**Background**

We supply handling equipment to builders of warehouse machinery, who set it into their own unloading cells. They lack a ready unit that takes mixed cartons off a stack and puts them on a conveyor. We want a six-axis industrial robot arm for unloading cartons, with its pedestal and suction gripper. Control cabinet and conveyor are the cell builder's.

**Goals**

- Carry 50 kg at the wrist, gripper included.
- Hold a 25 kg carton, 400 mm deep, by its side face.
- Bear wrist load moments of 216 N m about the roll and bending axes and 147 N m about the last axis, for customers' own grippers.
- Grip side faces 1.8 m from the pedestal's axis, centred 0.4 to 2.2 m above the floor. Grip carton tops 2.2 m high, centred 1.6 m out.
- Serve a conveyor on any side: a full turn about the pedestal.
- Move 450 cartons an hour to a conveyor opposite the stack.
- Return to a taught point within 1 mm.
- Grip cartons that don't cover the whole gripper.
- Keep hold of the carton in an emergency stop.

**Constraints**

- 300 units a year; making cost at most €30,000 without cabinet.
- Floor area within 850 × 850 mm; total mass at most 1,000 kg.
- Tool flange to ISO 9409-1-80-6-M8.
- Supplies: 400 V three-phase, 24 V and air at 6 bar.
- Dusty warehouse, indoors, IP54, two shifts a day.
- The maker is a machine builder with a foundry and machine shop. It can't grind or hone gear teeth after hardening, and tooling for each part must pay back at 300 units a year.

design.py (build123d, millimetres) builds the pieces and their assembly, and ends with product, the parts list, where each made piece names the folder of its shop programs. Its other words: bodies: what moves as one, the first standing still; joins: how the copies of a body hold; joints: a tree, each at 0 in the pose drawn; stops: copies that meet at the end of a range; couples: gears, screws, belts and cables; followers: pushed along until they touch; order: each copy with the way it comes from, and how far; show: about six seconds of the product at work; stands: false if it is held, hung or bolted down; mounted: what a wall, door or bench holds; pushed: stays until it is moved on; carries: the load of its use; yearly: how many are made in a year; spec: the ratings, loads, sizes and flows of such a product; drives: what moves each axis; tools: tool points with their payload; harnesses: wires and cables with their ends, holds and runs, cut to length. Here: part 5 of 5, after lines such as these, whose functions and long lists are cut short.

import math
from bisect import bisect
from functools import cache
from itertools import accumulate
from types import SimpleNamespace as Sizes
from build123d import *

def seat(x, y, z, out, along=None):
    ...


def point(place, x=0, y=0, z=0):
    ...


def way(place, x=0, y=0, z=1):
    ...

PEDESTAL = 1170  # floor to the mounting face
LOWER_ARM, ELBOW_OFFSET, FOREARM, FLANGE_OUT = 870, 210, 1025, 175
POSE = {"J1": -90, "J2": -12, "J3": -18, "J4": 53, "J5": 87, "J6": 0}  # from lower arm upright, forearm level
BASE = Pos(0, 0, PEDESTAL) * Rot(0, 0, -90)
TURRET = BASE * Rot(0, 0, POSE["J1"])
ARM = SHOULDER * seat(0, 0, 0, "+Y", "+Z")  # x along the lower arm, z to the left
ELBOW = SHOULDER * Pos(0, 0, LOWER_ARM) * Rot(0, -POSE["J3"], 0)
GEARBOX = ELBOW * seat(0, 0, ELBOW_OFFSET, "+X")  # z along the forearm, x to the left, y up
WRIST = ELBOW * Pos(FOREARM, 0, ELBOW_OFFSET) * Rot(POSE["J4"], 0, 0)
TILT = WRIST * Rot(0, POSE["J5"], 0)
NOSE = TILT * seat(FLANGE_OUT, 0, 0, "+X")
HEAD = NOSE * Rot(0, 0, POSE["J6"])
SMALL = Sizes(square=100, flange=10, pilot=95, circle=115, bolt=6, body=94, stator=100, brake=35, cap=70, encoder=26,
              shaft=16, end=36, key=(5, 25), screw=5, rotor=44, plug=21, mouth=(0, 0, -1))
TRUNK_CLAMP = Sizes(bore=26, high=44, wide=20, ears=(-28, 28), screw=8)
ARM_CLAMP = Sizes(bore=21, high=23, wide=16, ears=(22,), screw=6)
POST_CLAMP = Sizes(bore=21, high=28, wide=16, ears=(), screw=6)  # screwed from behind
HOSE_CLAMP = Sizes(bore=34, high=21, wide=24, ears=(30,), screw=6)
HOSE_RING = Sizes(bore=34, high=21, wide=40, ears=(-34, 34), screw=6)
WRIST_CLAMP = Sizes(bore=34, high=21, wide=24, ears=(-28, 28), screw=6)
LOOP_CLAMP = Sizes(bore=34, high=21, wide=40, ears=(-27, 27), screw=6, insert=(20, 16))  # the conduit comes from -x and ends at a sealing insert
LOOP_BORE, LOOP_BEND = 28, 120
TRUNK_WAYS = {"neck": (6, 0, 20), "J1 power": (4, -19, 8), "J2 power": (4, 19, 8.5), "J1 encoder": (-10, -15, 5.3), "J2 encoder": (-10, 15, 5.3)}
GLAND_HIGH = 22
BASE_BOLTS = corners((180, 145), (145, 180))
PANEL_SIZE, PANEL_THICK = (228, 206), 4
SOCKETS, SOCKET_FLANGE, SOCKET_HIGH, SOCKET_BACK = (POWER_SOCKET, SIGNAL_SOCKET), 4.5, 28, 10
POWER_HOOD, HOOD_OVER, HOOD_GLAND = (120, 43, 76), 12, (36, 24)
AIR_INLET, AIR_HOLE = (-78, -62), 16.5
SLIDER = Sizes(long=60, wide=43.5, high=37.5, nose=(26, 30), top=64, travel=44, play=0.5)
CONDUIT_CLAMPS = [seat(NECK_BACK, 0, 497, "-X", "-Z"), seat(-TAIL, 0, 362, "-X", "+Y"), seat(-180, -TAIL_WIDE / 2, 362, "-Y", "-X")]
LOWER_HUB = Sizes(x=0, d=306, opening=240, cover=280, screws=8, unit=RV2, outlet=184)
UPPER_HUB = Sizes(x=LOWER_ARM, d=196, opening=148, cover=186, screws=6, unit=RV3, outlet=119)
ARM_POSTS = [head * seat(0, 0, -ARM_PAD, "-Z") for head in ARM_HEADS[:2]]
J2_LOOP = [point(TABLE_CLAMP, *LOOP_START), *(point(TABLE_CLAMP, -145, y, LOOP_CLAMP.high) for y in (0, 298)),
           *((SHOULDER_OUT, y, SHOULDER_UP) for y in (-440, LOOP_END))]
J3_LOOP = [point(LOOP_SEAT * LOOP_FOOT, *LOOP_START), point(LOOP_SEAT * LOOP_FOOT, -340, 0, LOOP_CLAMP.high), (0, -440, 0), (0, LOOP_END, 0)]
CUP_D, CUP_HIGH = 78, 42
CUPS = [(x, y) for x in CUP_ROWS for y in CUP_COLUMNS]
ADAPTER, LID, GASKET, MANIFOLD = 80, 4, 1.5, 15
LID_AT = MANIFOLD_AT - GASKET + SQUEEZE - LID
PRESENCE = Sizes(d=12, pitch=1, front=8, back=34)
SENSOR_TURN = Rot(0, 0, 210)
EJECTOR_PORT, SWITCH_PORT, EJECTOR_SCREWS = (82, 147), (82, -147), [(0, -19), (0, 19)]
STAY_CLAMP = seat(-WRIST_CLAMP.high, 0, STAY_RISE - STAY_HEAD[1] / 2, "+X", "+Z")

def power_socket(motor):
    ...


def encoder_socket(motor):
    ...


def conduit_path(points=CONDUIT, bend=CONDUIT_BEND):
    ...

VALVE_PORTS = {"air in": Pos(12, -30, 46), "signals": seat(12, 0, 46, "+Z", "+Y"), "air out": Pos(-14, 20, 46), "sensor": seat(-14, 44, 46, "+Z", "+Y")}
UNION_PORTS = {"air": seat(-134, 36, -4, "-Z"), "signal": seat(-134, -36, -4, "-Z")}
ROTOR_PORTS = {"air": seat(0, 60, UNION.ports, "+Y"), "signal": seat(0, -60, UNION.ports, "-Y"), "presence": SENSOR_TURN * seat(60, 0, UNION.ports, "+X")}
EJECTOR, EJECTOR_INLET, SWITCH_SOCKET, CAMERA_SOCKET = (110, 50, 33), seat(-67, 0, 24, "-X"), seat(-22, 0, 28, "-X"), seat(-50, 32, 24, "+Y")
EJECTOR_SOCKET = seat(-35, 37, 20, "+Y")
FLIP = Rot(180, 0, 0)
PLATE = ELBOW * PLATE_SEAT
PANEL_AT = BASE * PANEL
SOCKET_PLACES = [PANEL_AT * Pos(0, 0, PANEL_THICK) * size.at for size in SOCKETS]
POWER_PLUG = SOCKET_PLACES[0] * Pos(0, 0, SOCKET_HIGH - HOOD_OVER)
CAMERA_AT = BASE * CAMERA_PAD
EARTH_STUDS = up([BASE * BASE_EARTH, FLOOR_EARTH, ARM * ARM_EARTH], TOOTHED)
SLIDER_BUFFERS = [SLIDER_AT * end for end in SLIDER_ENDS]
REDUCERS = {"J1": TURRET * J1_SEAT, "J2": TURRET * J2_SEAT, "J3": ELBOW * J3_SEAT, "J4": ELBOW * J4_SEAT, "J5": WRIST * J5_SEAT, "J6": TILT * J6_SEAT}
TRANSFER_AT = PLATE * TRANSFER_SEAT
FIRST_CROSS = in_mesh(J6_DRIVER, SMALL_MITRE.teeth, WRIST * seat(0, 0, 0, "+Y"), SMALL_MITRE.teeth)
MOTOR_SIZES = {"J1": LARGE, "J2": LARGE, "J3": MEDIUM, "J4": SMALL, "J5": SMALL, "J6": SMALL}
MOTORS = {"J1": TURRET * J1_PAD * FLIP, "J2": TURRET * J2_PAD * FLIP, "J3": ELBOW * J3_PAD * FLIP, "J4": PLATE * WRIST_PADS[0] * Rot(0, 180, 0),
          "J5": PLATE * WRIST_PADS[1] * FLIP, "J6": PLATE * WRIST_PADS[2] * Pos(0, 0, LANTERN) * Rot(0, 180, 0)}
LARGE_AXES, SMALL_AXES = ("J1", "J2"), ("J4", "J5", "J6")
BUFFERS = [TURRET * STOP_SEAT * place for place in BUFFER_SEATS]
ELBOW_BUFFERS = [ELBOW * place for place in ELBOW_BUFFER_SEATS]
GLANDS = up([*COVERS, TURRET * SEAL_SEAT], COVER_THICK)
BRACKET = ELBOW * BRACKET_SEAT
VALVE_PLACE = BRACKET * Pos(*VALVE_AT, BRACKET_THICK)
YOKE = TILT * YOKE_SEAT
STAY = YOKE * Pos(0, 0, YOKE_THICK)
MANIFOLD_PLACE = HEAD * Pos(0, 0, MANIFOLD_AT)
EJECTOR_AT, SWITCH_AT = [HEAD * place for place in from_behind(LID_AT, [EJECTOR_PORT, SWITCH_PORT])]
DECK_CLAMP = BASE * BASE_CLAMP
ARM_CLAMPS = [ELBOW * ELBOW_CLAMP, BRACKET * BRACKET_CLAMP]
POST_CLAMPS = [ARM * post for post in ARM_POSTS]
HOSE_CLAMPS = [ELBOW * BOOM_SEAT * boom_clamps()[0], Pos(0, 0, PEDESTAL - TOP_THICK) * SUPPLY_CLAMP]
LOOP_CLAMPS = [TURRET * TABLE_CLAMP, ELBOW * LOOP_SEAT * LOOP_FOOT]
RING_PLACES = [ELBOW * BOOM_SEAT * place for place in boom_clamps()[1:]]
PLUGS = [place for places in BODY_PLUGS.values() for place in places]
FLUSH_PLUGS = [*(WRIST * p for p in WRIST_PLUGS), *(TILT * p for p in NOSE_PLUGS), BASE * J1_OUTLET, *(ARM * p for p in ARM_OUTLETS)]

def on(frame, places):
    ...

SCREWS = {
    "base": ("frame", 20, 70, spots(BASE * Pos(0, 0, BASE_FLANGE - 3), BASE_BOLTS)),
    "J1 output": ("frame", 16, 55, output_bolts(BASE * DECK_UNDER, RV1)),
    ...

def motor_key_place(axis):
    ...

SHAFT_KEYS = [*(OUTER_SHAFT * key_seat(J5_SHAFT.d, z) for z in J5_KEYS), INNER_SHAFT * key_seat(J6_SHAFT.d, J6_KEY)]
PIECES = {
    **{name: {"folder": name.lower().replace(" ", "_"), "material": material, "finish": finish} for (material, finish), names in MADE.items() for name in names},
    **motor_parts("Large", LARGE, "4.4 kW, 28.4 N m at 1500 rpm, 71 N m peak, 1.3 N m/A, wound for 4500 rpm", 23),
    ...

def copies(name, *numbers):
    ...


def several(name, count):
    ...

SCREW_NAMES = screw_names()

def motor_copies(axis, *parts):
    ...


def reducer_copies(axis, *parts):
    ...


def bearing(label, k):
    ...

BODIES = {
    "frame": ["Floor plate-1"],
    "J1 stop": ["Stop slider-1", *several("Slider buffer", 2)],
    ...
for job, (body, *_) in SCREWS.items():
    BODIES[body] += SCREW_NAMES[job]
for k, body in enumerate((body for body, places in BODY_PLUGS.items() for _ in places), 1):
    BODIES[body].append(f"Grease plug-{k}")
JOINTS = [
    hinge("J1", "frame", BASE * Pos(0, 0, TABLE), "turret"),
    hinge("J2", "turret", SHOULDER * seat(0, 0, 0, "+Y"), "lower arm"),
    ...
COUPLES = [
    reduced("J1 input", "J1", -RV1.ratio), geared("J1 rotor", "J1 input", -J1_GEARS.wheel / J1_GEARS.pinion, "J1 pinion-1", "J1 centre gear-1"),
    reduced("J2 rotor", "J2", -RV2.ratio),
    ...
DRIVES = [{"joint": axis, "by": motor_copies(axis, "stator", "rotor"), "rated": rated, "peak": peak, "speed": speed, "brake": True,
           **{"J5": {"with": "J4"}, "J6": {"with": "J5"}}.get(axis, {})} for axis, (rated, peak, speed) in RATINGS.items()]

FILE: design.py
# The pedestal is MIG welded with 8 mm fillets.
# Liquid gasket closes the fixed faces of gear rooms, covers and connector plate; it has no thickness here
# The mitre gears slide onto a flat, against a spacer or shoulder, and a circlip keeps them; J5's driving one is keyed, with a set screw.
# The gear rooms are filled with semi-fluid grease, NLGI 00. At J1 to J3 it goes in at the motor's side and drives the old grease through the reducer to the outlet.
# The dowels are m6 in H7, and are drawn at their nominal size
JOINS = [
    ["Column-1", "Floor plate-1", "weld"], ["Top plate-1", "Column-1", "weld"],
    *([gusset, other, "weld"] for gusset in several("Gusset", 4) for other in ("Column-1", "Floor plate-1")),
    *([clamp, "Conduit-1", "clamp"] for clamp in several("Conduit clamp", 3)),
    *(["Locking lever-1", half, "clamp"] for half in ("Power socket-1", "Power plug-1")),
    ["Steady bush-1", "J5 shaft-1", "glue"],  # retaining compound
    *([f"{end}-{k}", conduit, "clamp"] for k, conduit in enumerate(("Shoulder conduit-1", "Elbow conduit-1"), 1) for end in ("Loop clamp", "Gland swivel")),
    *([a, b, "press"] for a, b in [
        *((copy, "Wrist housing-1") for copy in [*several("Shaft bearing outer", 2), "Cross bearing outer-1"]), ("Cross bearing outer-2", "Tilting body-1"),
        ("Sleeve seal-1", "Turret-1"), ("Shaft seal-1", "Forearm root-1"), ("Tool dowel-1", "Tool flange-1"), ("Idler needle bearing-1", "Idler-1"),
        *((copy, "Elbow housing-1") for copy in several("Dowel", 2)), *((copy, "Tilting body-1") for copy in [*several("Yoke dowel", 2), "Idler pin-1", "Tilt seal-1"]),
        *((copy, "J5 shaft-1") for copy in [*several("Shaft bearing inner", 3), "Shaft needle bearing-1", "Locating bearing outer-1", "Inner shaft seal-1"]),
        ("Shaft bearing outer-3", "Motor plate-1"), ("Tilt bearing outer-1", "Tilting body-1"), ("Tilt bearing inner-1", "Wrist housing-1"),
        ("Cross bearing inner-1", "Cross shaft-1"), ("Cross bearing inner-2", "Cross shaft-2"),
        ("Locating bearing inner-1", "J6 shaft-1"), ("Seal sleeve-1", "Wrist housing-1"), ("Cross bearing outer-3", "Transfer gear-1"), ("Cross bearing inner-3", "Transfer stud-1"),
        ("Tool dowel-2", "Rotary union rotor-1"), ("Tool dowel-3", "Manifold-1"), *zip(several("Stop dowel", 4), 2 * ["Base-1"] + 2 * ["J2 reducer case-1"])]),
]

# ---------------------------------------------------------------- order of assembly


def first(*names):
    return {"put": list(names)}


def put(names, place, travel):
    """It comes in against the place's z, or along it if the travel is negative."""
    return {"put": [names] if isinstance(names, str) else names, "from": way(place, z=travel), "travel": abs(travel)}


def thread_in(name, frame, *moves):
    return {"put": [name], "path": [list(Vector(point(frame, *move)) - frame.position) for move in moves]}


def tighten(*jobs):
    steps = []
    for job in jobs:
        _, _, length, places = SCREWS[job]
        sides = {}
        for name, place in zip(SCREW_NAMES[job], places):
            sides.setdefault(tuple(round(v, 3) for v in way(place)), (place, []))[1].append(name)
        steps += [put(names, place, length + 5) for place, names in sides.values()]
    return steps


def tighten_beside_tube(job):
    """Screw and driver come alongside the forearm between its flanges, and go straight in from there."""
    return [thread_in(name, place, (0, 0, 60), (40, 0, 0)) for name, place in zip(SCREW_NAMES[job], SCREWS[job][3])]


def aside(name, place, travel, *steps):
    return [{"group": name, "steps": list(steps)}, put("@" + name, place, travel)]


def whole_reducer(axis):
    return [*reducer_copies(axis), *reducer_copies(axis, "carrier", "input")]


def fit_motor(axis, *gear):
    steps = [first(*motor_copies(axis), *motor_copies(axis, "rotor")), put(motor_copies(axis, "key"), motor_key_place(axis), 15)]
    steps += [*(put(name, MOTORS[axis], 80) for name in gear), *tighten(f"{axis} shaft")] if gear else []
    return [*aside(f"{axis} motor", MOTORS[axis], -110, *steps), *tighten(f"{axis} motor")]


UP = Location()

PLUG_STEPS = [put(name, place, 300) for name, place in zip(several("Grease plug", len(PLUGS)), PLUGS)]
FLUSH_STEPS = [put(name, place, 20) for name, place in zip(several("Flush plug", len(FLUSH_PLUGS)), FLUSH_PLUGS)]
PEDESTAL_STEPS = [first("Floor plate-1"), put("Column-1", UP, 30), put(several("Gusset", 4), UP, 30), put("Top plate-1", UP, 30),
                  put([*several("Anchor", 8), "Toothed washer-2"], UP, 40), put("Earth stud-2", UP, 20)]

TURRET_STEPS = [
    first("Turret-1"),
    *aside("J1 reducer", UP, -100, first(*whole_reducer("J1")), put("J1 centre gear-1", UP, 30), *tighten("J1 gear")), *tighten("J1 case"),
    put("Base-1", UP, -130), *tighten("J1 output"), put("Cable sleeve-1", UP, -400), put("Trunk clamp-1", UP, -120), *tighten("sleeve", "base clamp"),
    put(["Sleeve seal-1", "Toothed washer-1"], UP, 25), put("Earth stud-1", UP, 20),
    *aside("J1 slider", UP, 40, first("Stop slider-1"), *(put(name, place, 20) for name, place in zip(several("Slider buffer", 2), SLIDER_BUFFERS)), *tighten("slider buffers")),
    put(several("Stop dowel", 2), UP, 30), put("Stop keeper-1", UP, 70), *tighten("keeper"), put("Loop clamp-1", UP, 30), *tighten("table clamp"),
    *(put(name, place, 30) for name, place in zip(several("Conduit clamp", 3), on(TURRET, CONDUIT_CLAMPS))), *tighten("conduit"),
    put(whole_reducer("J2"), REDUCERS["J2"], 140), *tighten("J2 case"),
    put(copies("Stop dowel", 3, 4), REDUCERS["J2"], 50),
    *aside("J2 stop", REDUCERS["J2"], 60, first("Stop block-1"), *(put(name, place, 20) for name, place in zip(several("Buffer", 2), BUFFERS)), *tighten("buffers")),
    *tighten("stops"),
    *PLUG_STEPS[:4], *fit_motor("J1", "J1 pinion-1", "Large end washer-1"), *fit_motor("J2"), *tighten("J2 shaft"),
    *aside("lower arm", ARM, -60, first("Lower arm-1"),
           *(thread_in(name, ARM, (0, 0, -14), (hub.x - post.position.X, -post.position.Y, 0), (0, 0, -110))
             for name, post, hub in zip(several("Post clamp", 2), ARM_POSTS, (LOWER_HUB, UPPER_HUB))),
           *tighten("arm clamps", "blank"), put("Toothed washer-3", ARM, -110), put("Earth stud-3", ARM, -120)),
    *tighten("J2 output"), *FLUSH_STEPS[4:],
]

ELBOW_STEPS = [
    *aside("elbow", ARM, 40,
           first("Elbow housing-1"), put(several("Dowel", 2), PLATE, 20), *(put(name, place, 20) for name, place in zip(several("Elbow buffer", 2), ELBOW_BUFFERS)),
           *tighten("elbow buffers"),
           put(whole_reducer("J3"), REDUCERS["J3"], 150), *tighten("J3 case"),
           *fit_motor("J3"), *tighten("J3 shaft"), put(whole_reducer("J4"), GEARBOX, 110), *tighten("J4 case"),
           thread_in("J4 centre gear-1", GEARBOX, (0, 0, -6), (0, 22, 0), (0, 0, -70)), *tighten("J4 gear"),
           put(["Loop bracket-1", "Boom post-1"], GEARBOX, 30), *tighten("loop bracket", "boom post"), put("Loop clamp-2", GEARBOX, 20), *tighten("loop clamp"),
           put("Harness clamp-1", ARM_CLAMPS[0], 20), put("Valve bracket-1", BRACKET, 20), put("Harness clamp-2", BRACKET, 20),
           *tighten("bracket", "elbow clamp", "bracket clamp")),
    *tighten("J3 output"), *aside("forearm root", GEARBOX, 20, first("Forearm root-1"), put("Shaft seal-1", GEARBOX, -20)), *tighten("J4 output"),
]

WRIST_STEPS = [
    first("Wrist housing-1"), put("Seal sleeve-1", FIRST_CROSS, 35), put(bearing("Cross", 1), FIRST_CROSS, 30), put("Bore circlip-1", FIRST_CROSS, 15),
    thread_in("J5 driving mitre gear-1", WRIST, (44, 0, 0), (0, -100, 0)),
    *aside("wrist shafts", GEARBOX, -150,
           first("J5 shaft-1"), put("Steady bush-1", GEARBOX, 500), put("Shaft needle bearing-1", GEARBOX, -20), put("Shaft circlip-3", GEARBOX, 120),
           put(bearing("Shaft", 1), GEARBOX, 120), put("Shaft circlip-4", GEARBOX, 120), put("Bearing spacer-1", GEARBOX, 120), put(bearing("Shaft", 2), GEARBOX, 70),
           put("Shaft key-2", SHAFT_KEYS[1], 20), put("Inner shaft seal-1", GEARBOX, 30), put(bearing("Locating", 1), GEARBOX, 25), put("Locating circlip-1", GEARBOX, 15),
           put("J6 shaft-1", GEARBOX, -1000), put("Mitre spacer-3", GEARBOX, 30)),
    put("Mitre set screw-1", WRIST, 45), thread_in("J6 mitre gear-1", WRIST, (18, 0, 0), (0, -100, 0)), thread_in("Mitre circlip-1", WRIST, (12, 0, 0), (0, -100, 0)),
    thread_in("Mitre spacer-1", WRIST, (0, -10, 0), (10, 0, 0), (0, -100, 0)), thread_in("J6 mitre gear-2", WRIST, (20, 0, 0), (0, -100, 0)),
    put("Cross shaft-1", FIRST_CROSS, 60), thread_in("Mitre circlip-2", WRIST, (0, -100, 0)), *FLUSH_STEPS[:2],
    *aside("tilting body", FIRST_CROSS, 170,
           first("Tilting body-1"), put(several("Yoke dowel", 2), YOKE, 20), put(bearing("Cross", 2), FIRST_CROSS, 50), put("Bore circlip-2", FIRST_CROSS, 30),
           put("Idler pin-1", FIRST_CROSS, 35), put("Cross shaft-2", FIRST_CROSS, 70), thread_in("Mitre spacer-2", TILT, (0, -26, 0), (70, 0, 0)),
           thread_in("J6 mitre gear-3", TILT, (0, -18, 0), (70, 0, 0)), thread_in("Mitre circlip-3", TILT, (0, -10, 0), (70, 0, 0))),
    put("Tilt seal-1", FIRST_CROSS, 40), put(bearing("Tilt", 1), FIRST_CROSS, 40), put("Trunnion circlip-1", FIRST_CROSS, 30), put("Thrust washer-1", FIRST_CROSS, 30),
    *aside("idler", FIRST_CROSS, 30, first("Idler-1"), put("Idler needle bearing-1", FIRST_CROSS, 15)), put("Thrust washer-2", FIRST_CROSS, 20),
    put("Wrist cover-1", FIRST_CROSS, 20), *tighten("wrist cover"),
    *aside("J5 reducer", YOKE, 60, first(*whole_reducer("J5")), put("J5 driven mitre gear-1", YOKE, -20), put("Mitre circlip-5", YOKE, -10)), *tighten("J5 case"),
    *aside("J6 reducer", NOSE, 60, first(*whole_reducer("J6")), put("J6 mitre gear-4", NOSE, -20), put("Mitre circlip-4", NOSE, -10)), *tighten("J6 case"),
    put("Yoke-1", YOKE, 30), *tighten("J5 output", "yoke"), put("Tool flange-1", NOSE, 20), *tighten("J6 output"), put("Tool dowel-1", NOSE, 20),
    *FLUSH_STEPS[2:4], put("Forearm-1", GEARBOX, -880), *tighten_beside_tube("wrist"),
]

FOREARM_STEPS = [
    *aside("forearm and wrist", GEARBOX, 360, *WRIST_STEPS), *tighten_beside_tube("forearm"),
    put("Shaft circlip-2", PLATE, 70), thread_in("Shaft key-1", SHAFT_KEYS[0], (0, 0, 6), (-70, 0, 0)), put("J5 wheel-1", PLATE, 70),
    *aside("motor plate", PLATE, 45, first("Motor plate-1"),
           *aside("J5 transfer", TRANSFER_AT, 20,
                  first("Transfer gear-1"), put(bearing("Cross", 3), TRANSFER_AT, 25), put("Bore circlip-3", TRANSFER_AT, 15), put("Transfer stud-1", TRANSFER_AT, -25)),
           *tighten("transfer gear")),
    *tighten("motor plate"), put(bearing("Shaft", 3), PLATE, 45), put("Shaft circlip-1", PLATE, 30),
    put("Shaft key-3", SHAFT_KEYS[2], 15), put("Coupling-1", PLATE, 30), put("Motor lantern-1", PLATE, 70),
    *fit_motor("J6"), put(several("Set screw", 2), ARM, 60),
    *fit_motor("J5", "J5 pinion-1", "Small end washer-2"), *fit_motor("J4", "J4 pinion-1", "Small end washer-1"),
    *PLUG_STEPS[4:],
]

HARNESS_STEPS = [
    put("Sleeve cap-1", UP, 20), *tighten("sleeve cap"), put("Valve-1", BRACKET, 20), *tighten("valve"),
    # The harness comes finished and tested, and is drawn in here, plugs first, with the hubs open; the covers hang on it until it is clamped
    put(["Shoulder cover-1", "Elbow cover-1"], ARM, -20), *tighten("covers"), *(put([f"Gland-{k}", f"Gland swivel-{k}"], ARM, -20) for k in (1, 2)), *tighten("glands"),
    put("Trunk gland-1", UP, 20), *(thread_in(name, TURRET, (0, 0, 30), (0, -200, 0)) for name in SCREW_NAMES["trunk gland"]),
    # The conduits come on the harness, and are bent into the opened clamps
    *({"put": [conduit], "in_place": "threaded"} for conduit in ("Conduit-1", "Shoulder conduit-1", "Elbow conduit-1")),
    *aside("connector plate", PANEL_AT, 45,
           first("Connector plate-1"), put(["Power socket-1", "Signal socket-1", "Air inlet-1"], PANEL_AT, 30), put("Air inlet nut-1", PANEL_AT, -30),
           put(several("Standoff", 4), PANEL_AT, -20), *tighten("sockets", "standoffs"), put("Battery board-1", PANEL_AT, -20), *tighten("board")),
    *tighten("panel"), put("Base cover-1", UP, -30), *tighten("base cover"),
]

# The arm is built and wired on a stand that is open underneath, and goes onto the pedestal in one piece
SITE_STEPS = [
    *aside("arm", UP, 60, *TURRET_STEPS, *ELBOW_STEPS, *FOREARM_STEPS, *HARNESS_STEPS),
    *(thread_in(name, BASE, (0, 0, 75), (x, y, 0)) for name, (x, y) in zip(SCREW_NAMES["base"], BASE_BOLTS)),
    put("Depth camera-1", CAMERA_AT, 20), *tighten("camera"), put("Hose clamp-2", HOSE_CLAMPS[1], 20), *tighten("supply clamp"),
    put("Power plug-1", PANEL_AT, 30), thread_in("Locking lever-1", PANEL_AT, (0, 11.5, 0), (0, 0, 130)),
]

HEAD_STEPS = [
    put("Hose boom-1", ELBOW, 20), *tighten("boom"), put(["Hose clamp-1", *several("Hose ring", 2)], ELBOW, 20), *tighten("boom clamps"),
    put(["Rotary union ring-1", "Rotary union rotor-1"], NOSE, 20),
    *aside("torque stay", YOKE, 20, first("Torque stay-1"), put("Wrist clamp-1", STAY * STAY_CLAMP, 20), *tighten("stay clamp")), *tighten("stay"),
    put("Tool dowel-2", NOSE, 20), put("Head adapter-1", NOSE, 20),
    *aside("manifold", NOSE, 60,
           first("Manifold-1"), put(["Manifold gasket-1", "Tool dowel-3"], NOSE, -20), put("Manifold lid-1", NOSE, -20), *tighten("lid"),
           put(["Ejector-1", "Vacuum switch-1"], NOSE, -20), *tighten("ejector"), put("Presence sensor-1", NOSE, 50)),
    *tighten("head"), *(put([f"Cup stem-{k + 1}", f"Suction cup-{k + 1}"], NOSE, 20) for k in range(len(CUPS))),
    put("Head hood-1", FIRST_CROSS, 200), put("Head hood-2", FIRST_CROSS, -200), *tighten("hood"),
]

# ---------------------------------------------------------------- wiring

# The controller stands in a cabinet of its own and is left out; its stop buttons cut the amplifiers and drop the brakes.
# Rails, all from the cabinet, where two converters supplied with the arm make the 5 V and the 48 V out of the 24 V:
#   400 V, one servo amplifier an axis, by the power socket: J1 16 A (39 peak), J2 22 A (55), J3 8.4 A (21), J4 to J6 2.8 A (8.5)
#   24 V, 5 A, one brake output an axis, by the power socket and each motor's power plug
#   5 V, 1.5 A, for the six encoders, each with its RS-485 pair and screen, by the signal socket and the battery board; 3.6 V from the board's cell when off
#   24 V, 0.5 A, with two outputs for the valve's coils (VENT opens the ejector's release valve too) and inputs for the vacuum and presence sensors,
#     by the signal socket and the tool cable; a carton counts as held only while both VACUUM and CARTON are on
#   48 V over Ethernet for the depth camera; air at 6 bar from the inlet through valve, hose and rotary union to the ejector
# Earth: a core to each motor, to the lower arm's stud and to the power socket's own housing, and a lead from the cabinet to the studs on base and pedestal
# Screens: from each encoder plug's shell to pin 7 on the board, and on through its standoffs to the base and by the signal socket to the cabinet
# Each motor's phases are twisted together. Outside the castings all wires lie in a closed sleeve or conduit; where a joint twists them they lie loose, and are greased
PHASES = {"J1": ("M23 6", "AWG12", 16, 1), "J2": ("M23 6", "4 mm2", 22, 1), "J3": ("M17 6", "AWG16", 8.4, 0.5),
          **dict.fromkeys(SMALL_AXES, ("M17 6", "AWG20", 2.8, 0.5))}  # plug, wire, rated amps (never on all axes at once), the brake's amps
MOTOR_PINS = (1, 2, 6, 3, 4, 5)  # U, V, W, the leading earth contact, brake + and -
TOOL_NETS = {"+24V": "brown", "VENT": "white", "0V": "blue", "VACUUM": "black", "CARTON": "grey", "SUCK": "pink"}


def grid(x, across, rows, pitch):
    return [(x + pitch[0] * (k // rows - (across - 1) / 2), pitch[1] * (k % rows - (rows - 1) / 2)) for k in range(across * rows)]


# The power socket's six modules: J1; J2; J3 and J4; J5 and J6; a blank; the brakes. Its last contact is the frame's earth
MODULE = 14.7
POWER_PINS = [*grid(-2.5 * MODULE, 1, 4, (0, 8)), *grid(-1.5 * MODULE, 1, 4, (0, 8)), *grid(-0.5 * MODULE, 2, 4, (6.5, 7)), *grid(0.5 * MODULE, 2, 4, (6.5, 7)),
              *grid(2.5 * MODULE, 2, 6, (5.5, 5)), (3.4 * MODULE, 0)]
SIGNAL_PINS = grid(0, 6, 4, (5.5, 5.5))


def encoder_nets(axis):
    return ["+5V", "GND", "BACKUP", "GND", f"{axis}_A", f"{axis}_B", "SCREEN"]


SIGNAL_NETS = ["5V_IN", "GND", *(net for axis in POSE for net in encoder_nets(axis)[4:6]), "SCREEN", "SCREEN"]


def plug(copy, by, place, **more):
    return {"on": copy, "by": by, "at": point(place), "out": way(place), "row": way(place, 1, 0, 0), **more}


def contacts(copy, place, pins, taken=0):
    """Crimp contacts behind a bulkhead socket, numbered on from those that are taken."""
    middle = Pos(*(sum(values) / len(pins) for values in zip(*pins)), -SOCKET_BACK)
    return plug(copy, "ferrule", place * middle * FLIP, pins={str(k): point(place, *at, -SOCKET_BACK) for k, at in enumerate(pins, taken + 1)})


def earth_ring(k):
    place = EARTH_STUDS[k - 1]
    return {"on": f"Earth stud-{k}", "by": "ring M6", "at": point(place, z=4), "out": way(place, 1, 0, 0), "row": way(place)}


def held(copy, place, clamp, x=0):
    return {"by": copy, "at": point(place, x, 0, clamp.high), "along": way(place, 1, 0, 0)}


def along(path, count=24):
    return [tuple(path @ (k / count)) for k in range(count + 1)]


def through(frame, points):
    """Points in the lower arm's frame, along a conduit over J2 or J3."""
    return [point(ARM.inverse() * frame, *p) for p in along(conduit_path(points, LOOP_BEND))[1:]]


def fork(frame, at, along):
    return {"at": point(frame, *at), "along": way(frame, *along)}


def run(start, length, end, frame, *points, **more):
    return {"via": [start, length, *(point(frame, *p) for p in points), end], **more}


def motor_ends(axis):
    stator, encoder = motor_copies(axis, "stator", "encoder")
    motor, place, lead = MOTOR_SIZES[axis], MOTORS[axis], {"keyed": "by the length of its lead"}
    return {f"{axis} power": plug(stator, PHASES[axis][0], place * power_socket(motor), **lead),
            f"{axis} encoder": plug(encoder, "M12 8", place * encoder_socket(motor), **lead, **({"exit": way(ELBOW, 0, 1, 0)} if motor is SMALL else {})),
            f"{axis} board": {"board": "Battery board-1", "ref": axis, "keyed": "numbered sleeve"}}


def motor_wires(axis, k):
    pins = [*range(4 * k + 1, 4 * k + 5), 2 * k + 25, 2 * k + 26]
    _, size, amps, brake = PHASES[axis]
    leads = [*((f"{axis}_{phase}", f"{size} PTFE flex 600 V {colour}", amps) for phase, colour in zip("UVW", ("red", "white", "black"))),
             ("PE", f"{size} PTFE flex 600 V green-yellow", 0), (f"{axis}_BRAKE", "AWG22 PTFE flex 600 V orange", brake), ("BRAKE_0V", "AWG22 PTFE flex 600 V blue", brake)]
    return [[net, f"power.{pin}", f"{axis} power.{far}", wire, current] for pin, far, (net, wire, current) in zip(pins, MOTOR_PINS, leads)]


def encoder_cable(axis):
    colours = ("red 0.25 mm2", "black 0.25 mm2", "orange", "brown", "blue", "white", "grey")  # the last is the screen's drain
    cores = zip(encoder_nets(axis), colours, (0.15, 0.15, 0.01, 0.01, 0.01, 0.01, 0))
    return {"kind": "7x0.14 screened robot cable", "from": f"{axis} board", "to": f"{axis} encoder",
            "cores": [[net, str(k), str(k), colour, amps] for k, (net, colour, amps) in enumerate(cores, 1)]}


def tool_cable(start, end, pins="12345", taken=0):
    cores = [[net, str(taken + k), str(k), colour, 0.2] for k, (net, colour) in enumerate(TOOL_NETS.items(), 1) if str(k) in pins]
    return {"kind": f"{len(pins)}x0.25 robot cable", "from": start, "to": end, "cores": cores}


def air_hose(start, end):
    return {"kind": "black PU robot hose", "d": 8, "from": start, "to": end}


PALE = "grey sleeve"
ARM_HARNESS = {
    "name": "Arm", "after": "Valve-1",
    "ends": {"power": contacts("Power socket-1", SOCKET_PLACES[0], POWER_PINS),
             "tool": contacts("Signal socket-1", SOCKET_PLACES[1], SIGNAL_PINS[len(SIGNAL_NETS):], len(SIGNAL_NETS)),
             "air": plug("Air inlet-1", "fitting", PANEL_AT * Pos(*AIR_INLET, PANEL_THICK - 20) * FLIP),
             "valve air": plug("Valve-1", "fitting", VALVE_PLACE * VALVE_PORTS["air in"]),
             "valve": plug("Valve-1", "M12 8", VALVE_PLACE * VALVE_PORTS["signals"], exit=way(ELBOW, 1, 0, 0), keyed="by the length of its lead"),
             "arm earth": earth_ring(3), **{name: end for axis in POSE for name, end in motor_ends(axis).items()}},
    "holds": {"gather": fork(BASE, (-185, 0, 64), (1, 0, 0)),
              "deck": held("Trunk clamp-1", DECK_CLAMP, TRUNK_CLAMP),
              **{name: held(f"Loop clamp-{k + 1}", LOOP_CLAMPS[k], LOOP_CLAMP, (LOOP_CLAMP.wide - LOOP_CLAMP.insert[1]) / 2) for k, name in enumerate(("table", "loop"))},
              **{name: held(f"Post clamp-{k + 1}", POST_CLAMPS[k], POST_CLAMP) for k, name in enumerate(("lower post", "upper post"))},
              **{name: held(f"Harness clamp-{k + 1}", ARM_CLAMPS[k], ARM_CLAMP) for k, name in enumerate(("elbow", "bracket"))},
              "root": fork(TURRET, (0, 0, 300), (0, 0, 1)),
              **{f"{name} seal": {"by": "Trunk gland-1", "at": point(GLANDS[2], x, y, GLAND_HIGH / 2), "along": way(GLANDS[2]), "after": "Trunk gland-1"}
                 for name, (x, y, _) in TRUNK_WAYS.items()},
              "low fork": fork(ELBOW, (-150, 112, 175), (-1, 0, 0.6)), "high fork": fork(ELBOW, (-192, 104, 258), (0, -0.2, 1))},
    "runs": [
        # Slack in the connector box lets its plate come off far enough for a hand
        run("power", 300, "gather", BASE, (-235, 40, 156), (-210, 20, 140), (-258, 0, 110), (-240, 0, 70), cover="sleeve"),
        run("tool", 310, "gather", BASE, (-235, -70, 162), (-200, -36, 140), (-252, -25, 105), (-240, -12, 70)),
        run("air", 265, "gather", BASE, (-235, 80, 54), (-210, 72, 104), (-252, 50, 106), (-245, 20, 70)),
        *(run(f"{axis} board", 305, "gather", BASE, (-238, y / 2, z), (-208, side * 48, z), (-214, side * 74, 108), (-252, side * 35, 122), (-246, side * 8, 76))
          for axis, (y, z, side) in zip(POSE, [(y, z, 1 if y > 0 else -1) for z in (63, 46) for y in (-27, -1, 25)])),
        run("gather", 64, "deck", BASE),
        # J1's loop is clamped with J1 at zero. It lies loose in the base in one turn and rises along the axis; it twists 200 degrees a metre at most
        run("deck", 900, "root", BASE, (-70, 35, 50), (-35, 95, 35), (45, 108, 28), (104, 45, 28), (98, -52, 28), (30, -94, 28), (-18, -50, 38), (0, 0, 100), (0, 0, 240)),
        *(run("root", 86, f"{name} seal", TURRET, **({} if "encoder" in name else {"cover": "sleeve"})) for name in TRUNK_WAYS),
        run("J1 power seal", 255, "J1 power", TURRET, (8, -40, 450), (22, -90, 485), (-10, -100, 520), cover="sleeve"),
        run("J1 encoder seal", 308, "J1 encoder", TURRET, (-10, -34, 455), (-14, -62, 510), (-35, -58, 600)),
        run("J2 power seal", 395, "J2 power", TURRET, (10, 48, 448), (55, 125, 455), (150, 186, 443), cover="sleeve"),
        run("J2 encoder seal", 515, "J2 encoder", TURRET, (-6, 45, 458), (55, 135, 472), (160, 275, 480)),
        run("neck seal", 1156, "table", TURRET, *along(conduit_path()), cover="sleeve", **{"in": "Conduit-1"}),
        # From clamp to clamp, J2 twists the loose wires 100 degrees a metre and J3 155; the air hose, the thickest of them, bears 225
        run("table", 1030, "lower post", ARM, *through(TURRET, J2_LOOP), (0, 0, -255), (22, 4, -205), (90, 20, -190)),
        run("lower post", 150, "arm earth", ARM, (165, 20, -175)),
        run("lower post", 522, "upper post", ARM, cover="sleeve"),
        run("upper post", 920, "loop", ARM, (LOWER_ARM - 70, -45, -188), (LOWER_ARM - 15, -10, -210), (LOWER_ARM, 0, -255), *through(ELBOW, J3_LOOP)[::-1]),
        run("loop", 150, "elbow", ELBOW, cover="sleeve"),
        run("elbow", 450, "J3 power", ELBOW, (180, 65, 35), (208, 105, -55), (180, 128, -130), (125, 134, -100), cover="sleeve"),
        run("elbow", 505, "J3 encoder", ELBOW, (180, 80, 40), (215, 150, -50), (190, 200, -120), (130, 218, -80)),
        run("elbow", 280, "bracket", ELBOW, (165, 55, 62), (105, 76, 80), (35, 54, 99), cover="sleeve"),
        run("bracket", 120, "valve", ELBOW, (-72, 68, 92)), run("bracket", 225, "valve air", ELBOW, (-80, 80, 112), (-108, 130, 114)),
        run("bracket", 165, "low fork", ELBOW, (-72, 64, 122), (-112, 102, 152), cover=PALE),
        run("low fork", 125, "J6 power", ELBOW, (-200, 85, 202), cover=PALE), run("low fork", 135, "J6 encoder", ELBOW, (-200, 90, 200)),
        run("low fork", 105, "high fork", ELBOW, (-185, 112, 210), cover=PALE),
        run("high fork", 130, "J4 power", ELBOW, (-165, 112, 305), cover=PALE), run("high fork", 250, "J4 encoder", ELBOW, (-196, 135, 300), (-165, 150, 318)),
        run("high fork", 330, "J5 power", ELBOW, (-190, 40, 330), (-175, -85, 330), cover=PALE), run("high fork", 210, "J5 encoder", ELBOW, (-180, 50, 312))],
    "wires": [*(wire for k, axis in enumerate(POSE) for wire in motor_wires(axis, k)), ["PE", "power.37", "arm earth.1", "AWG16 PTFE flex 600 V green-yellow", 0]],
    "cables": [*map(encoder_cable, POSE), tool_cable("tool", "valve", "123456", len(SIGNAL_NETS)), air_hose("air", "valve air")],
}

SIGNAL_HARNESS = {
    "name": "Signal jumper", "after": "Battery board-1",
    "ends": {"socket": contacts("Signal socket-1", SOCKET_PLACES[1], SIGNAL_PINS[:len(SIGNAL_NETS)]), "board": {"board": "Battery board-1", "ref": "J7"}},
    "runs": [run("socket", 105, "board", BASE, (-255, -64, 115), cover="twisted")],
    "wires": [[net, f"socket.{k + 1}", f"board.{k + 1}", *((("AWG20 red", 1), ("AWG20 black", 1))[k] if k < 2 else (f"AWG24 {('blue', 'white')[k % 2]}", 0.01))]
              for k, net in enumerate(SIGNAL_NETS)],
}

TOOL_HARNESS = {
    "name": "Tool hose",
    "ends": {"air": plug("Valve-1", "fitting", VALVE_PLACE * VALVE_PORTS["air out"]),
             "sensor": plug("Valve-1", "M8 5", VALVE_PLACE * VALVE_PORTS["sensor"], exit=way(ELBOW, -1, 0, 0)),
             "union air": plug("Rotary union ring-1", "fitting", NOSE * UNION_PORTS["air"]), "union": plug("Rotary union ring-1", "M8 5", NOSE * UNION_PORTS["signal"])},
    "holds": {"mouth": fork(ELBOW, (-196, 165, 110), (0, 0.2, 1)), "boom": held("Hose clamp-1", HOSE_CLAMPS[0], HOSE_CLAMP),
              **{f"ring {k + 1}": held(f"Hose ring-{k + 1}", place, HOSE_RING) for k, place in enumerate(RING_PLACES)},
              "wrist": held("Wrist clamp-1", STAY * STAY_CLAMP, WRIST_CLAMP)},
    "runs": [run("air", 130, "mouth", ELBOW, (-176, 135, 66)), run("sensor", 155, "mouth", ELBOW, (-208, 105, 42), (-202, 150, 62)),
             run("mouth", 585, "boom", ELBOW, (-185, 185, 230), (-130, 165, 350), (-50, 45, 402), cover="conduit 17"),
             run("boom", 217, "ring 1", ELBOW, cover="conduit 25"), run("ring 1", 192, "ring 2", ELBOW, cover="conduit 25"),
             run("ring 2", 1360, "wrist", ELBOW, (620, -80, 388), (725, -290, 310), (825, -440, 140), (945, -390, -20), (1020, -220, -25), cover="conduit 25"),
             run("wrist", 205, "union air", TILT, (50, -186, 10), (115, -140, 40)), run("wrist", 180, "union", TILT, (45, -186, -10), (100, -140, -42))],
    "cables": [air_hose("air", "union air"), tool_cable("sensor", "union")],
}

HEAD_HARNESSES = [
    {"name": "Ejector hose", "after": "@manifold", "cables": [air_hose("union", "ejector")],
     "ends": {"union": plug("Rotary union rotor-1", "fitting", HEAD * ROTOR_PORTS["air"]), "ejector": plug("Ejector-1", "fitting", EJECTOR_AT * EJECTOR_INLET)},
     "runs": [run("union", 175, "ejector", HEAD, (-18, 108, 72), (-38, 140, 105))]},
    {"name": "Sensor lead", "after": "@manifold", "cables": [tool_cable("union", "sensor", "134"), tool_cable("union", "release", "23")],
     "ends": {"union": plug("Rotary union rotor-1", "M8 4", HEAD * ROTOR_PORTS["signal"]), "sensor": plug("Vacuum switch-1", "M8 4", SWITCH_AT * SWITCH_SOCKET, keyed="pins at one end, sockets at the other"),
              "release": plug("Ejector-1", "M8 4", EJECTOR_AT * EJECTOR_SOCKET, keyed="by the length of its lead")},
     "runs": [run("union", 140, "sensor", HEAD, (-12, -125, 74), (-18, -145, 105)),
              run("union", 330, "release", HEAD, (30, -130, 69), (85, -100, 80), (90, -10, 110), (60, 45, 122))]},
    {"name": "Presence lead", "after": "@manifold",
     "ends": {"sensor": plug("Presence sensor-1", "lead", MANIFOLD_PLACE * seat(0, 0, MANIFOLD - PRESENCE.back, "-Z")),
              "union": plug("Rotary union rotor-1", "M8 4", HEAD * ROTOR_PORTS["presence"], keyed="by the length of its lead")},
     "runs": [run("sensor", 235, "union", HEAD * SENSOR_TURN, (6, 0, 108), (30, 0, 100), (60, 0, 100), (115, 0, 102), (130, 0, 78))],
     "cables": [{"kind": "3x0.14 sensor cable", "d": 3.2, "from": "sensor", "to": "union",
                 "cores": [["+24V", "1", "1", "brown", 0.03], ["0V", "2", "3", "blue", 0.03], ["CARTON", "3", "4", "black", 0.01]]}]},
]

SUPPLY_HARNESS = {
    "name": "Supply",
    "ends": {"power": plug("Power socket-1", "heavy-duty", POWER_PLUG * Pos(0, 0, POWER_HOOD[2] + HOOD_GLAND[1]), drawn="Power plug-1", amps=40, keyed="coding pins"),
             "signal": plug("Signal socket-1", "heavy-duty", SOCKET_PLACES[1] * Pos(0, 0, SOCKET_HIGH), amps=10, keyed="coding pins"),
             "air": plug("Air inlet-1", "fitting", PANEL_AT * Pos(*AIR_INLET, PANEL_THICK + 16)), "base earth": earth_ring(1), "floor earth": earth_ring(2),
             "camera": plug("Depth camera-1", "M12 8", CAMERA_AT * CAMERA_SOCKET), "cabinet": {"by": "open", "at": [780, 1050, 20], "out": [-1, -0.8, 0]}},
    "holds": {"join": fork(BASE, (-515, 200, 170), (0.25, 1, 0)), "edge": held("Hose clamp-2", HOSE_CLAMPS[1], HOSE_CLAMP),
              "drop": fork(UP, (-10, 262, PEDESTAL - 330), (0, 0, -1)), "floor": fork(UP, (330, 670, 20), (1, 0.85, 0))},
    "runs": [run("power", 232, "join", BASE, (-508, 65, 160)), run("signal", 365, "join", BASE, (-505, -30, 155), (-545, 80, 168)), run("air", 325, "join", BASE, (-440, 80, 80), (-512, 130, 148)),
             run("join", 645, "edge", BASE, (-455, 305, 150), (-345, 355, 65), (-258, 310, -30), (-230, 220, -42), cover="braid"),
             run("edge", 355, "drop", BASE, (-240, 45, -85), (-260, -5, -200), cover="braid"),
             run("camera", 875, "drop", BASE, (10, -238, 170), (-40, -222, 225), (-150, -200, 160), (-250, -130, -50), (-262, -30, -220)),
             run("base earth", 325, "join", BASE, (-380, 82, 226), (-500, 125, 200)),
             run("floor earth", 865, "drop", UP, (-12, 290, 70), (-40, 255, 300), (-35, 255, 700)),
             run("drop", 1110, "floor", UP, (0, 275, 450), (80, 420, 140), cover="braid"), run("floor", 589, "cabinet", UP, cover="ties")],
    "wires": [["PE", f"cabinet.{k}", f"{stud} earth.1", "6 mm2 green-yellow"] for k, stud in enumerate(("base", "floor"), 1)],
    "cables": [{"kind": "motor power cable", "d": 22, "from": "power", "to": "cabinet"}, {"kind": "screened encoder cable", "d": 11, "from": "signal", "to": "cabinet"},
               {"kind": "black Cat6", "d": 7, "from": "camera", "to": "cabinet"}, air_hose("air", "cabinet")],
}

HARNESSES = [ARM_HARNESS, SIGNAL_HARNESS, TOOL_HARNESS, *HEAD_HARNESSES, SUPPLY_HARNESS]

# ---------------------------------------------------------------- the product

product = {
    "name": "Six-axis carton unloading arm on a pedestal",
    "yearly": 300,
    "pieces": PIECES,
    "bodies": BODIES,
    "joins": JOINS,
    "joints": JOINTS,
    "couples": COUPLES,
    "followers": [{"joint": "J1 stop", "between": ["Stop slider-1", "Turret-1"], "pushed": True}],
    "stops": [{"joint": "J1 stop", "at": side * SLIDER.travel, "between": [f"Slider buffer-{k}", "Stop keeper-1"]} for k, side in ((1, 1), (2, -1))],
    "drives": DRIVES,
    # The wrist's 216 N m limit the carton: 38 kg from above, or 30 kg by its side if it is 400 deep
    "tools": [{"on": "Manifold-1", "at": point(MANIFOLD_PLACE, z=MANIFOLD + CUP_HIGH), "payload_kg": 50}],  # the rated 50 kg include the head
    "harnesses": HARNESSES,
    "order": [*PEDESTAL_STEPS, *SITE_STEPS, *HEAD_STEPS],
    "show": [
        {"move": {"J2": 22, "J3": -3, "J4": -45, "J5": -27}, "seconds": 1.1},
        {"move": {"J2": 42, "J3": -8, "J5": -52}, "seconds": 0.8},
        {"move": {"J2": 17, "J3": 7, "J5": -12}, "seconds": 0.8},
        {"move": {"J1": 185, "J6": 90}, "seconds": 1.6},
        {"move": {"J2": 52, "J3": -3, "J5": -57}, "seconds": 0.8},
        {"move": dict.fromkeys(POSE, 0), "seconds": 1.7},
    ],
    "carries": [{"on": ["Manifold-1"], "newtons": 490}],
    "stands": False,
    "mounted": ["Floor plate-1", *several("Anchor", 8)],
    "spec": {"grams": 550_000 + 305_000 + 12_000,  # the arm, and estimates for pedestal and head
             "ip": 54,
             "mates": [["Tool flange-1", "PCD 80"]],
             "loads": [{"joint": axis, "newton_metres": moment} for axis, moment in zip(SMALL_AXES, (216, 216, 147))],
             # From a cup to the ejector; the 0.8 bar are a vacuum
             "flows": [{"of": "air", "bar": 0.8, "bore": 6, "in": point(MANIFOLD_PLACE, *CUPS[0], MANIFOLD + 20), "out": point(HEAD, *EJECTOR_PORT, LID_AT + LID / 2)}]},
}
